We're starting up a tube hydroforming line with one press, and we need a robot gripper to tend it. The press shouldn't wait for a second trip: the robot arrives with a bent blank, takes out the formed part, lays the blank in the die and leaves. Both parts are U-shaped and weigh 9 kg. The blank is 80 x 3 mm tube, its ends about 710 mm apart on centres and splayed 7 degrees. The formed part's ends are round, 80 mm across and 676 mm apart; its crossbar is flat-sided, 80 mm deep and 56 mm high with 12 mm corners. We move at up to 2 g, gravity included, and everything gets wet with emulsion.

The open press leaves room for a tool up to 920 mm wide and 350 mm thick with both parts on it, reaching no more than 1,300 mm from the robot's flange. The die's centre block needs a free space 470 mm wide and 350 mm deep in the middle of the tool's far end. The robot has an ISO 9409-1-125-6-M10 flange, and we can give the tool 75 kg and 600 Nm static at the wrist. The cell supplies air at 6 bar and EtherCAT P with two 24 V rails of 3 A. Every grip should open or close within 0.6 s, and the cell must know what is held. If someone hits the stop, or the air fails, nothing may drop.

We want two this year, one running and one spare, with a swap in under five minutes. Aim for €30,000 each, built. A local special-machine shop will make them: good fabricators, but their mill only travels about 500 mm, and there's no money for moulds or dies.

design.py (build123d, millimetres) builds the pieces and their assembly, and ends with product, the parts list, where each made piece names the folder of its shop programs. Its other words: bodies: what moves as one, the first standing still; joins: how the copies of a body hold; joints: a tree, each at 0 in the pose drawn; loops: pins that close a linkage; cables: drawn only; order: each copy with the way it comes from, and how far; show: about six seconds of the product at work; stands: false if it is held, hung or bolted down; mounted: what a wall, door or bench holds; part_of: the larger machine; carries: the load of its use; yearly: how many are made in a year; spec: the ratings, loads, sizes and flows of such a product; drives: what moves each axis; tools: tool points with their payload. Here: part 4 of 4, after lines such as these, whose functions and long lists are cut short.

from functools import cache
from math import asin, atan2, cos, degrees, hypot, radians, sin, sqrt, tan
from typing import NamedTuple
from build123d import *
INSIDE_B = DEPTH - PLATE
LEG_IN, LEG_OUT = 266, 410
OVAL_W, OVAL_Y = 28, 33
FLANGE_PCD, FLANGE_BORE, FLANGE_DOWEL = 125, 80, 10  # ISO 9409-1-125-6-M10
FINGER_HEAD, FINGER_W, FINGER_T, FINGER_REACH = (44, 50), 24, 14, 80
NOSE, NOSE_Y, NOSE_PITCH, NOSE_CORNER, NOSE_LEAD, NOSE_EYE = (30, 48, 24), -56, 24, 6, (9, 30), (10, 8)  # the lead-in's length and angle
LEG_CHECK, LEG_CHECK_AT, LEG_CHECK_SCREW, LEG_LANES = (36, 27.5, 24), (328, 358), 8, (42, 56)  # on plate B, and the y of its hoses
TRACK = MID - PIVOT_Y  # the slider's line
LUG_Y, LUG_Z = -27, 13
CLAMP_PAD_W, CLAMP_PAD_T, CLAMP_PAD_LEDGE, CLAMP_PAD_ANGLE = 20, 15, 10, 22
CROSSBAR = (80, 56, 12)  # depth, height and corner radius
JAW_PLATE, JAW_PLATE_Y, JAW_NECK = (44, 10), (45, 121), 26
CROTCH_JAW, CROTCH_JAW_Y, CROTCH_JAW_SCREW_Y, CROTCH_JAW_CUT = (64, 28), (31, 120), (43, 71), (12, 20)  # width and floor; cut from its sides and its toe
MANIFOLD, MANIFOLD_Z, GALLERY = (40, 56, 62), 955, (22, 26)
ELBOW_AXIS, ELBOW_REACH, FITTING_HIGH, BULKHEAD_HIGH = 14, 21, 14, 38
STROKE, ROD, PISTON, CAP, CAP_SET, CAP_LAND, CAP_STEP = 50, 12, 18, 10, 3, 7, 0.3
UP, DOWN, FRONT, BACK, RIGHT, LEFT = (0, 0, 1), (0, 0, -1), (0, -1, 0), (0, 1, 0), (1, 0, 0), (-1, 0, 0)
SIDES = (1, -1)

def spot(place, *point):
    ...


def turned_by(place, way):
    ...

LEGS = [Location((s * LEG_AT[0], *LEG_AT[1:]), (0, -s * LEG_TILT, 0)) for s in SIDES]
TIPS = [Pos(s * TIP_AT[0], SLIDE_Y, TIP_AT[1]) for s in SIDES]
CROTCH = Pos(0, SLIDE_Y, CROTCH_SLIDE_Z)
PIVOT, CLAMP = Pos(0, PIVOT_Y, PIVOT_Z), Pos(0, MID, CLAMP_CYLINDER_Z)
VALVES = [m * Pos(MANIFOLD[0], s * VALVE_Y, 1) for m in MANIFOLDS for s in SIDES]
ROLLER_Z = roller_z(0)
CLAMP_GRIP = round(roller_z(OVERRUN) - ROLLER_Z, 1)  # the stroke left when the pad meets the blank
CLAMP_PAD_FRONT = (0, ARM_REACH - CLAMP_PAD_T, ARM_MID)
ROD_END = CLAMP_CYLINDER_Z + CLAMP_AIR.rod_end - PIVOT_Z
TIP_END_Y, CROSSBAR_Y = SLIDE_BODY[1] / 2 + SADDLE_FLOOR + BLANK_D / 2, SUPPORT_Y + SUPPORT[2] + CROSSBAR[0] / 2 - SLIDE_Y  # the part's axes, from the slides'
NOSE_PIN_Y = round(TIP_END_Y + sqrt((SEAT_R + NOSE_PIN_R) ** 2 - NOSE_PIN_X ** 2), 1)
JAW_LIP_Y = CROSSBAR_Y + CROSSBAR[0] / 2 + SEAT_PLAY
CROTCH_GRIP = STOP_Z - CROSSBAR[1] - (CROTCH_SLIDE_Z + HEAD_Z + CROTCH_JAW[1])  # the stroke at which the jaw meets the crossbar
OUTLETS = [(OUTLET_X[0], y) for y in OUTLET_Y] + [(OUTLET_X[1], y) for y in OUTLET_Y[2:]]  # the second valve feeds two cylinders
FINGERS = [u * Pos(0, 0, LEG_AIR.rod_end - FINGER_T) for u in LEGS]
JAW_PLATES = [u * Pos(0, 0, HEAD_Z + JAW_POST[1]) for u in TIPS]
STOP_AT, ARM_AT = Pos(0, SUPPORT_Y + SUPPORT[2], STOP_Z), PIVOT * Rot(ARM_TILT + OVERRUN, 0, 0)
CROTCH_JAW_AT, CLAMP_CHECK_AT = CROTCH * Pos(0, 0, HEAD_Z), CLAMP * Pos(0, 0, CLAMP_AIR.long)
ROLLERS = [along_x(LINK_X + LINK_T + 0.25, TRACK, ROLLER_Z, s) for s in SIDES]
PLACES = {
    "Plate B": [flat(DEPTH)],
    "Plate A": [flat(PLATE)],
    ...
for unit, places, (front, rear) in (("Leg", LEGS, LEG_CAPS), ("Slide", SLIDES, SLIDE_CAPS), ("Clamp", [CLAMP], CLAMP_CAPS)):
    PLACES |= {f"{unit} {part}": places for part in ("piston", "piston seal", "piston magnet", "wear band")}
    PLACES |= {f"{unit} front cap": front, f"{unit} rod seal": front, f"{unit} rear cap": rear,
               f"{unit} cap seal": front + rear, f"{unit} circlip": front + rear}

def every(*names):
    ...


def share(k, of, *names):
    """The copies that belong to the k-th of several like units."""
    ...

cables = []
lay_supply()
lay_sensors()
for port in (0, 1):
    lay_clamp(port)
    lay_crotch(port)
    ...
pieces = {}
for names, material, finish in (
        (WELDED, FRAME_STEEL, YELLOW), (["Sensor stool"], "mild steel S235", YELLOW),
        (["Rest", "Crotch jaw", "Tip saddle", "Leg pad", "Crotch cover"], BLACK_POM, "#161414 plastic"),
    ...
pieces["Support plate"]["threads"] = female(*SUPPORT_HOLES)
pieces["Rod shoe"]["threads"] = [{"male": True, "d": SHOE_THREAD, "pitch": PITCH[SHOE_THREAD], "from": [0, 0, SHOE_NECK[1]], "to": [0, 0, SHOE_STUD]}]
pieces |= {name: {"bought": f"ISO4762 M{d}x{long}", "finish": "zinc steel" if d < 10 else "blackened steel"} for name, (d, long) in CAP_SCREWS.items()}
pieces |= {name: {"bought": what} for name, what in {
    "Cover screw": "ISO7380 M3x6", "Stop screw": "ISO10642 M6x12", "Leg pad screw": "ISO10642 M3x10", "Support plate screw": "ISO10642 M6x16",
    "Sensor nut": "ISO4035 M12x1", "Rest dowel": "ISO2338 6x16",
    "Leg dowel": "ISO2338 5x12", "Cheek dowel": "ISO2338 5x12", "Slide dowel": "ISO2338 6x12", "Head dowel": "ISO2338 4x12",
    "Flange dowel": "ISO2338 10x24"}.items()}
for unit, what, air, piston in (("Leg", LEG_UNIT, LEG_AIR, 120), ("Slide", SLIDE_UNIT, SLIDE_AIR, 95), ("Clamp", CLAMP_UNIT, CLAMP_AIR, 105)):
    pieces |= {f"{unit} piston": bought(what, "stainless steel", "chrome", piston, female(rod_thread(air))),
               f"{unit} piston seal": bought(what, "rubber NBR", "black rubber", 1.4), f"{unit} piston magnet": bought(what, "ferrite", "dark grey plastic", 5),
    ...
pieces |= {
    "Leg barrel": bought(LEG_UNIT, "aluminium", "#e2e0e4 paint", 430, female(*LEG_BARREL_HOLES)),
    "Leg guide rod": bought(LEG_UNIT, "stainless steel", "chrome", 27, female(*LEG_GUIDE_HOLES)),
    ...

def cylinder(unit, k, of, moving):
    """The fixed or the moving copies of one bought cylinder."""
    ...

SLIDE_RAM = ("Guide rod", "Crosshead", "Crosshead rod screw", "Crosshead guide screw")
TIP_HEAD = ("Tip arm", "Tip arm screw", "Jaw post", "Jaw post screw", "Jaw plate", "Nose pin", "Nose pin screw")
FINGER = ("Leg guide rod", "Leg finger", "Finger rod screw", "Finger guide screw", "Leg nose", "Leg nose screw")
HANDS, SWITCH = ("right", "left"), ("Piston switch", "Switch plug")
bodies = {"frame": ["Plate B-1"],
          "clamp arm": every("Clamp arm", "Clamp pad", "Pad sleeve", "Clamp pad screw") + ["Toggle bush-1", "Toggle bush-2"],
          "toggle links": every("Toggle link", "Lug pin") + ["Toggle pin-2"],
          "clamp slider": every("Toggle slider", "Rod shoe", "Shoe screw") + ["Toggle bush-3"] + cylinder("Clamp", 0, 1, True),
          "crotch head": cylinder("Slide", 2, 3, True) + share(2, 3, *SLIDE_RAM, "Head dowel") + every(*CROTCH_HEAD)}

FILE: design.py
for k, hand in enumerate(HANDS):
    bodies[f"{hand} roller"] = share(k, 2, "Toggle roller", "Roller bush")
    bodies[f"{hand} finger"] = cylinder("Leg", k, 2, True) + share(k, 2, *FINGER)
    bodies[f"{hand} tip head"] = cylinder("Slide", k, 3, True) + share(k, 3, *SLIDE_RAM, "Head dowel") + share(k, 2, *TIP_HEAD)


def pairs(kind, first, second):
    """Joins each copy of the first list to its share of the second."""
    return [[a, second[k * len(second) // len(first)], kind] for k, a in enumerate(first)]


DECKS, OUTER_WEBS, NECK_PLATES = every("Deck"), every("Right web", "Left web"), every("Back neck plate", "Front neck plate")
joins = [  # MAG fillet welds, stitched along the webs
    *pairs("weld", every("Inner web", "Right web", "Left web", "Slide pad", "Sensor stool", "Leg rib", "Shoulder rib", "Spine",
                         "Tie lug", "Tip closure", "Back neck plate", "Neck side", "Shelf")
           + every("Gland tab")[2:], ["Plate B-1"]),
    *pairs("weld", every("Inner web", "Right web", "Left web", "Spine", "Front neck plate", "Neck side", "Shelf"), ["Plate A-1"]),
    *pairs("weld", every("Neck side"), every("Spine")),
    *pairs("weld", every("Deck", "Step closure", "Leg rib", "Shoulder rib"), ["Inner web-1"]),
    *[join for part in ("Deck", "Step closure", "Leg rib") for join in pairs("weld", every(part), OUTER_WEBS)],
    *[join for part in (every("Deck pad"), every("Tip closure"), every("Gland tab")[:2]) for join in pairs("weld", part, DECKS)],
    *[join for neck in NECK_PLATES for join in pairs("weld", every("Neck side"), [neck])], *pairs("weld", every("Gusset"), NECK_PLATES),
    *pairs("weld", NECK_PLATES + every("Neck side", "Gusset"), ["Flange-1"]),
    *pairs("glue", every("Name plate", "Sensor tag") + ["Label plate-1"], ["Plate A-1"]), ["Label plate-2", "Plate B-1", "glue"],
    ["Shelf grommet-1", "Shelf-1", "glue"],
    *pairs("press", every("Rest dowel"), ["Plate A-1"]), *pairs("press", every("Slide dowel", "Cheek dowel"), ["Plate B-1"]),
    *pairs("press", every("Leg dowel"), DECKS),
    *pairs("press", every("Head dowel"), every("Crosshead")), ["Flange dowel-1", "Flange-1", "press"],
    *pairs("press", every("Toggle bush"), ["Clamp arm-1", "Clamp arm-1", "Toggle slider-1"]), *pairs("press", every("Clamp cheek"), ["Toggle pin-1"]),
    *pairs("press", every("Toggle link"), ["Toggle pin-2"]), *pairs("press", every("Toggle link"), ["Lug pin-1"]),
    *pairs("press", every("Guide bush"), every("Slide housing")), *pairs("press", every("Roller bush"), every("Toggle roller")),
    *pairs("press", every("Valve plug"), every("Valve coils")),  # each plug is held by its own centre screw
    *pairs("tie", every("Neck tie", "Cable tie"), every("Tie lug")),
    *pairs("snap", every("Grommet"), DECKS * 2 + ["Plate B-1"] * 2),
    *pairs("clamp", every("Piston switch"), every("Leg barrel", "Slide housing", "Clamp barrel")),  # by a grub screw that spreads it in its groove
]


def put(names, way=None, travel=40):
    return {"put": names, **({"from": [round(v, 4) for v in way], "travel": travel} if way else {})}


def group(name, *steps):
    return {"group": name, "steps": list(steps)}


# Screws in metal get medium thread locker, those in acetal a nylon patch. Leads are pulled down from the neck by their small plugs.
order = [put(["Plate B-1"]), put(every("Slide pad", "Sensor stool", "Spine", "Tie lug"), FRONT, 70),
         put(every("Inner web", "Right web", "Left web"), FRONT, 70),
         put(every("Leg rib", "Shoulder rib", "Tip closure"), FRONT, 70), put(every("Gland tab")[2:], BACK)]
for k, hand in enumerate(HANDS):
    order += [group(f"{hand} deck", put([DECKS[k]]), put([f"Deck pad-{k + 1}"], BACK), put([f"Gland tab-{k + 1}"], FRONT)), put([f"@{hand} deck"], FRONT, 60)]
order += [put(every("Step closure"), FRONT), put(["Shelf-1"], LEFT), put(["Plate A-1"], FRONT),
          # the flange is faced and bored once the neck is welded; when the frame is whole, one jig set from it places the dowel and screw holes
          # of rests, clamp, leg units, slides and posts, and paint follows
          group("neck", put(["Flange-1"]), put(NECK_PLATES, DOWN), put(every("Neck side", "Gusset"), DOWN, 140)), put(["@neck"], UP, 100),
          put(every("Rest dowel", "Leg dowel") + every("Grommet")[:4], FRONT), put(every("Slide dowel") + every("Grommet")[4:], BACK),
          put(every("Flange dowel"), UP, 25), put(["Shelf grommet-1"], RIGHT, 10),
          # the clamp's cylinder is lowered through the flange's bore; the toggle goes in through the window
          group("clamp cylinder", put(["Clamp barrel-1"] + cylinder("Clamp", 0, 1, False) + cylinder("Clamp", 0, 1, True)),
                put(share(5, 6, *SWITCH), UP, 100), put(every("Clamp check valve", "Clamp check ring"), UP), put(every("Clamp check screw"), UP),
                put(["Cylinder bracket-1"], DOWN, 80), put(every("Clamp cylinder screw"), DOWN), put(["Rod shoe-1"], DOWN)),
          put(["@clamp cylinder"], UP, 370), put(every("Bracket screw", "Cheek dowel"), BACK), put(every("Straight fitting")[-2:], RIGHT, 90),
          *[group(f"{hand} roller", put(share(k, 2, "Toggle roller")), put(share(k, 2, "Roller bush"), (SIDES[k], 0, 0))) for k, hand in enumerate(HANDS)],
          group("slider", put(["Toggle slider-1"]), put(["Toggle bush-3"], RIGHT)),
          group("link", put(["Toggle link-2"]), put(["Toggle pin-2", "Lug pin-1"], RIGHT, 60)),
          group("arm", put(["Clamp arm-1"]), put(["Toggle bush-1", "Toggle bush-2"], RIGHT),
                *[put(every(name), turned_by(ARM_AT, FRONT)) for name in ("Clamp pad", "Pad sleeve", "Clamp pad screw")]),
          group("toggle", put(["@link"]), put(["@slider"], RIGHT, 50), put(["@arm"], RIGHT, 50),
                put(["Toggle link-1"], RIGHT), put(["Toggle pin-1"], RIGHT, 60),
                put(["@right roller"], RIGHT), put(["Pivot spacer-1"], RIGHT), put(["@left roller"], LEFT), put(["Pivot spacer-2"], LEFT),
                put(["Clamp cheek-2"], LEFT), put(["Clamp cheek-1"], RIGHT)),
          put(["@toggle"], FRONT, 90), put(every("Cheek screw"), BACK), put(every("Shoe screw"), FRONT, 60),
          put(every("Support post"), BACK), put(every("Support post screw"), FRONT, 100),
          put(every("Rest shim"), FRONT), put(every("Rest"), FRONT), put(every("Rest screw"), BACK, 100)]
for k, (hand, leg) in enumerate(zip(HANDS, LEGS)):
    up, down, right, out = (turned_by(leg, way) for way in (UP, DOWN, RIGHT, (SIDES[k], 0, 0)))
    order += [put(share(k, 2, "Sensor body", "Sensor face", "Sensor connector"), FRONT, 60), put(share(k, 2, "Sensor screw"), FRONT, 60),
              # the check valve goes in by the outer web's oval
              {"put": share(k, 2, "Leg check valve"), "path": [[0, OVAL_Y + LEG_CHECK[1] / 2 - INSIDE_B, 0], [SIDES[k] * 110, 0, 0]]},
              put(share(k, 2, "Leg check screw"), BACK),
              group(f"{hand} leg unit", put(share(k, 2, "Leg barrel", "Leg guide rod") + cylinder("Leg", k, 2, False) + cylinder("Leg", k, 2, True)),
                    put(share(k, 6, *SWITCH), up, 110), put(share(k, 2, "Throttle"), out), put(share(k, 2, "Leg block"), down),
                    put(share(k, 2, "Leg cylinder screw"), down),
                    put(share(k, 2, "Leg pad"), right), put(share(k, 2, "Leg pad screw"), right), put(share(k, 2, "Leg finger"), down),
                    put(share(k, 2, "Finger rod screw", "Finger guide screw"), down), put(share(k, 2, "Leg nose"), up),
                    put(share(k, 2, "Leg nose screw"), down)),
              put(share(k, 2, "Leg shim"), FRONT), put([f"@{hand} leg unit"], FRONT),
              put(share(k, 2, "Leg saddle"), up), put(share(k, 2, "Leg block screw"), FRONT, 80),
              group(f"{hand} tip head", put(share(k, 2, "Jaw plate")), put(share(k, 2, "Nose pin"), UP), put(share(k, 2, "Nose pin screw", "Jaw post"), DOWN),
                    put(share(k, 2, "Tip arm"), DOWN), put(share(k, 2, "Jaw post screw"), DOWN, 60))]
order += [put(every("Gland"), DOWN, 12), group("crotch head", put(["Crotch arm-1"]), put(["Crotch jaw-1"], UP), put(every("Crotch jaw screw"), DOWN))]
ARM_SCREWS = {"right tip": share(0, 2, "Tip arm screw"), "left tip": share(1, 2, "Tip arm screw"), "crotch": every("Crotch arm screw")}
for k, (name, screws) in enumerate(ARM_SCREWS.items()):
    order += [group(f"{name} slide",
                    put(share(k, 3, "Slide housing", "Guide bush", *SLIDE_RAM) + cylinder("Slide", k, 3, False) + cylinder("Slide", k, 3, True)),
                    put(share(k + 2, 6, *SWITCH), UP, 110), put(share(k, 3, "Check valve", "Check valve ring"), UP),
                    put(share(k, 3, "Check valve screw"), UP), put(share(k, 3, "Slide elbow"), UP),
                    put(share(k, 3, "Head dowel"), DOWN), put([f"@{name} head"], DOWN), put(screws, DOWN)),
              put(share(k, 3, "Slide shim"), BACK), put([f"@{name} slide"], BACK, 60), put(share(k, 3, "Slide screw"), BACK, 60)]
# The crotch slide's switches are set before the support plate goes over them.
order += [put(every("Tip saddle"), BACK), put(every("Tip saddle screw"), BACK),
          group("support", put(["Support plate-1"]), put(every("Part sensor", "Part sensor plug"), FRONT), put(["Sensor nut-1"], FRONT),
                put(["Crossbar stop-1"], BACK), put(every("Stop screw"), BACK)),
          put(["@support"], BACK, 60), put(every("Support plate screw"), BACK),
          put(every("Rest post"), BACK), put(every("Rest post screw"), BACK, 60), put(["Crotch cover-1"], DOWN, 20), put(every("Cover screw"), DOWN, 20),
          put(every("Name plate", "Sensor tag") + ["Label plate-1"], FRONT, 10), put(["Label plate-2"], BACK, 10),
          put(every("Changer tool plate", "Changer master", "Signal module", "Air module", "Master signal module", "Master air module"), UP),
          put(every("Flange screw"), DOWN, 120),
          put(["Distributor-1"], BACK), put(every("Distributor screw"), BACK)]
for k, (hand, out) in enumerate(zip(HANDS, (RIGHT, LEFT))):
    order += [{"put": [f"Fieldbus module-{k + 1}"], "path": [[0, 0, 50]][:k] + [[out[0] * 90, 0, 0]]}, put(share(k, 2, "Module screw"), out, 30),
              put(share(k, 2, "M8 plug") + every("Bus plug", "Socket cap")[2 * k:2 * k + 2], out, 12),
              group(f"{hand} manifold", put(share(k, 2, "Manifold")), put(every("Straight fitting")[k * len(OUTLETS):(k + 1) * len(OUTLETS)], DOWN),
                    put([("Port plug-1", "Pressure switch-1")[k]], (BACK, FRONT)[k]), put(share(k, 2, "Supply elbow"), UP)),
              put([f"@{hand} manifold"], out, 60), put(share(k, 2, "Manifold screw"), out, 60)]
    order += [put(share(i, 4, "Valve body", "Valve coils", "Valve ring"), out) for i in (2 * k, 2 * k + 1)]
    order += [put(share(k, 2, "Valve screw"), out, 90), put(share(k, 2, "Valve plug"), out)]
order += [put(every("Bulkhead"), UP, 25), {"put": every("Neck tie", "Cable tie"), "in_place": "tied"}]

BAR, SPEED = 6, 125  # mm a second
PULL_40, PUSH_40, PULL_32, PUSH_32, PAD_FORCE = 686, 754, 415, 483, 520  # N
joints = [{"name": "clamp piston", "type": "slide", "on": "frame", "moves": "clamp slider", "at": spot(PIVOT, 0, TRACK, ROD_END),
           "axis": UP, "range": [0, STROKE]},
          {"name": "blank clamp", "type": "hinge", "on": "frame", "moves": "clamp arm", "at": spot(PIVOT, 0, 0, 0), "axis": LEFT},
          {"name": "toggle", "type": "hinge", "on": "clamp slider", "moves": "toggle links", "at": spot(PIVOT, 0, TRACK, ROLLER_Z), "axis": RIGHT},
          {"name": "crotch slide", "type": "slide", "on": "frame", "moves": "crotch head", "at": spot(CROTCH, 0, 0, 0), "axis": UP, "range": [0, STROKE]}]
drives = [{"joint": "clamp piston", "by": ["Clamp barrel-1", "Clamp piston-1"], "rated": PULL_40, "peak": PUSH_40, "speed": 100},
          {"joint": "crotch slide", "by": ["Slide housing-3", "Slide piston-3"], "rated": PULL_32, "peak": PUSH_32, "speed": SPEED}]
for k, hand in enumerate(HANDS):
    joints += [{"name": f"{hand} roller", "type": "hinge", "on": "toggle links", "moves": f"{hand} roller", "at": spot(ROLLERS[k], 0, 0, 0), "axis": RIGHT},
               {"name": f"{hand} leg unit", "type": "slide", "on": "frame", "moves": f"{hand} finger", "at": spot(LEGS[k], 0, 0, 0),
                "axis": turned_by(LEGS[k], DOWN), "range": [0, STROKE]},
               {"name": f"{hand} tip slide", "type": "slide", "on": "frame", "moves": f"{hand} tip head",
                "at": spot(TIPS[k], 0, 0, 0), "axis": UP, "range": [0, STROKE]}]
    drives += [{"joint": f"{hand} leg unit", "by": [f"Leg barrel-{k + 1}", f"Leg piston-{k + 1}"], "rated": PULL_32, "peak": PUSH_32, "speed": SPEED},
               {"joint": f"{hand} tip slide", "by": [f"Slide housing-{k + 1}", f"Slide piston-{k + 1}"], "rated": PULL_32, "peak": PUSH_32, "speed": SPEED}]


def face_a(stroke):
    return {"clamp piston": stroke, "right leg unit": stroke, "left leg unit": stroke}


def face_b(stroke):
    return {"crotch slide": min(stroke, CROTCH_GRIP), "right tip slide": stroke, "left tip slide": stroke}


BAR_KG, END_KG = 5.6, 1.7  # of the 9 kg of a blank or a formed part: at the crossbar, and at each end
CROSSBAR_SEAT = spot(CROTCH_JAW_AT, 0, CROSSBAR_Y, CROTCH_JAW[1])
product = {
    "name": "Double-sided fork gripper for a tube hydroforming press",
    "yearly": 2,  # built to order: one for the press line and a spare
    "pieces": pieces, "bodies": bodies, "joins": joins, "joints": joints, "drives": drives,
    "loops": [{"between": ["toggle links", "clamp arm"], "at": spot(PIVOT, 0, LUG_Y, LUG_Z), "axis": RIGHT}],
    "tools": [{"on": "Clamp pad-1", "at": spot(ARM_AT, *CLAMP_PAD_FRONT), "payload_kg": BAR_KG},
              *[{"on": f"Leg nose-{k + 1}", "at": spot(u, 0, NOSE_Y, FINGER_T + NOSE[2]), "payload_kg": END_KG} for k, u in enumerate(FINGERS)],
              {"on": "Crotch jaw-1", "at": CROSSBAR_SEAT, "payload_kg": BAR_KG},
              *[{"on": f"Jaw plate-{k + 1}", "at": spot(u, 0, NOSE_PIN_Y, JAW_PLATE[1]), "payload_kg": END_KG} for k, u in enumerate(JAW_PLATES)]],
    # Supply: air at 6 bar and two rails of 24 V DC, 3 A, all through the tool changer's modules. The EtherCAT P cable carries both rails on its
    # two data pairs: one for modules and sensors (0.4 A), and one for the coils (4 of 8 on, 0.08 A each), which the cell's stop button cuts.
    # The valves then spring to centre and vent every hose, and the check valves on all six cylinders stop the jaws where they are and hold the parts.
    # They do the same if the supply fails or a valve's hose comes off. With the cell's air dumped, only the cylinders keep any: their bleeds let it out.
    # The jaws are unguarded: it works inside the cell's fence, and the parts are set down before anyone bleeds it.
    # Right module: outputs to the clamp and leg valves; inputs from the clamp, right leg and right tip switches, right cube sensor and part sensor.
    # Left module: outputs to the crotch and tip valves; inputs from the crotch, left leg and left tip switches, left cube sensor and pressure switch.
    # Each cylinder has two 6 mm hoses from its valve; its throttles lie between it and its check valves, and meter the air out.
    "cables": cables,
    "order": order,
    "show": [{"move": face_a(STROKE), "seconds": 0.8},  # open over the bent blank
             {"move": {"clamp piston": CLAMP_GRIP}, "seconds": 0.7},  # clamp its crossbar
             {"move": face_a(0) | {"clamp piston": CLAMP_GRIP}, "seconds": 0.6},  # enter its ends
             {"move": face_b(STROKE), "seconds": 0.9},  # take the formed part from the die
             {"move": face_a(STROKE), "seconds": 1},  # lay the blank in
             {"move": face_b(0), "seconds": 1},  # set the formed part down
             {"move": face_a(0), "seconds": 1}],  # shut, empty
    "stands": False, "mounted": ["Changer master-1"], "part_of": "press-tending robot",
    "carries": [{"on": every("Rest"), "newtons": round(2 * (BAR_KG + 2 * END_KG) * 10)}],  # the blank, at 2 g

    "spec": {"grams": 62000,
             "volts": 24, "size": [2 * LEG_OUT, None, None], "mates": [["Changer master-1", f"PCD {FLANGE_PCD}"]],
             "loads": [{"in": "Manifold-1", "bar": BAR}, {"on": "Crossbar stop-1", "newtons": PULL_32, "way": UP},
                       {"on": "Clamp pad-1", "newtons": PAD_FORCE, "way": turned_by(ARM_AT * Rot(CLAMP_PAD_ANGLE, 0, 0), UP)},
                       *[{"on": jaw, "newtons": PULL_32, "way": DOWN} for jaw in every("Jaw plate", "Crotch jaw")],
                       {"on": "Crotch jaw-1", "newtons": round(2 * BAR_KG * 10), "way": BACK,
                        "at": spot(CROTCH_JAW_AT, 0, JAW_LIP_Y, CROTCH_JAW[1] + CROSSBAR[2])}],
             "flows": [{"of": "air", "bar": BAR, "in": spot(elbow, ELBOW_REACH - 3, 0, ELBOW_AXIS), "out": spot(valve, 6, 0, GALLERY[1] - 1), "bore": 4}
                       for elbow, valve in zip(PLACES["Supply elbow"], VALVES[1::2])]},
}
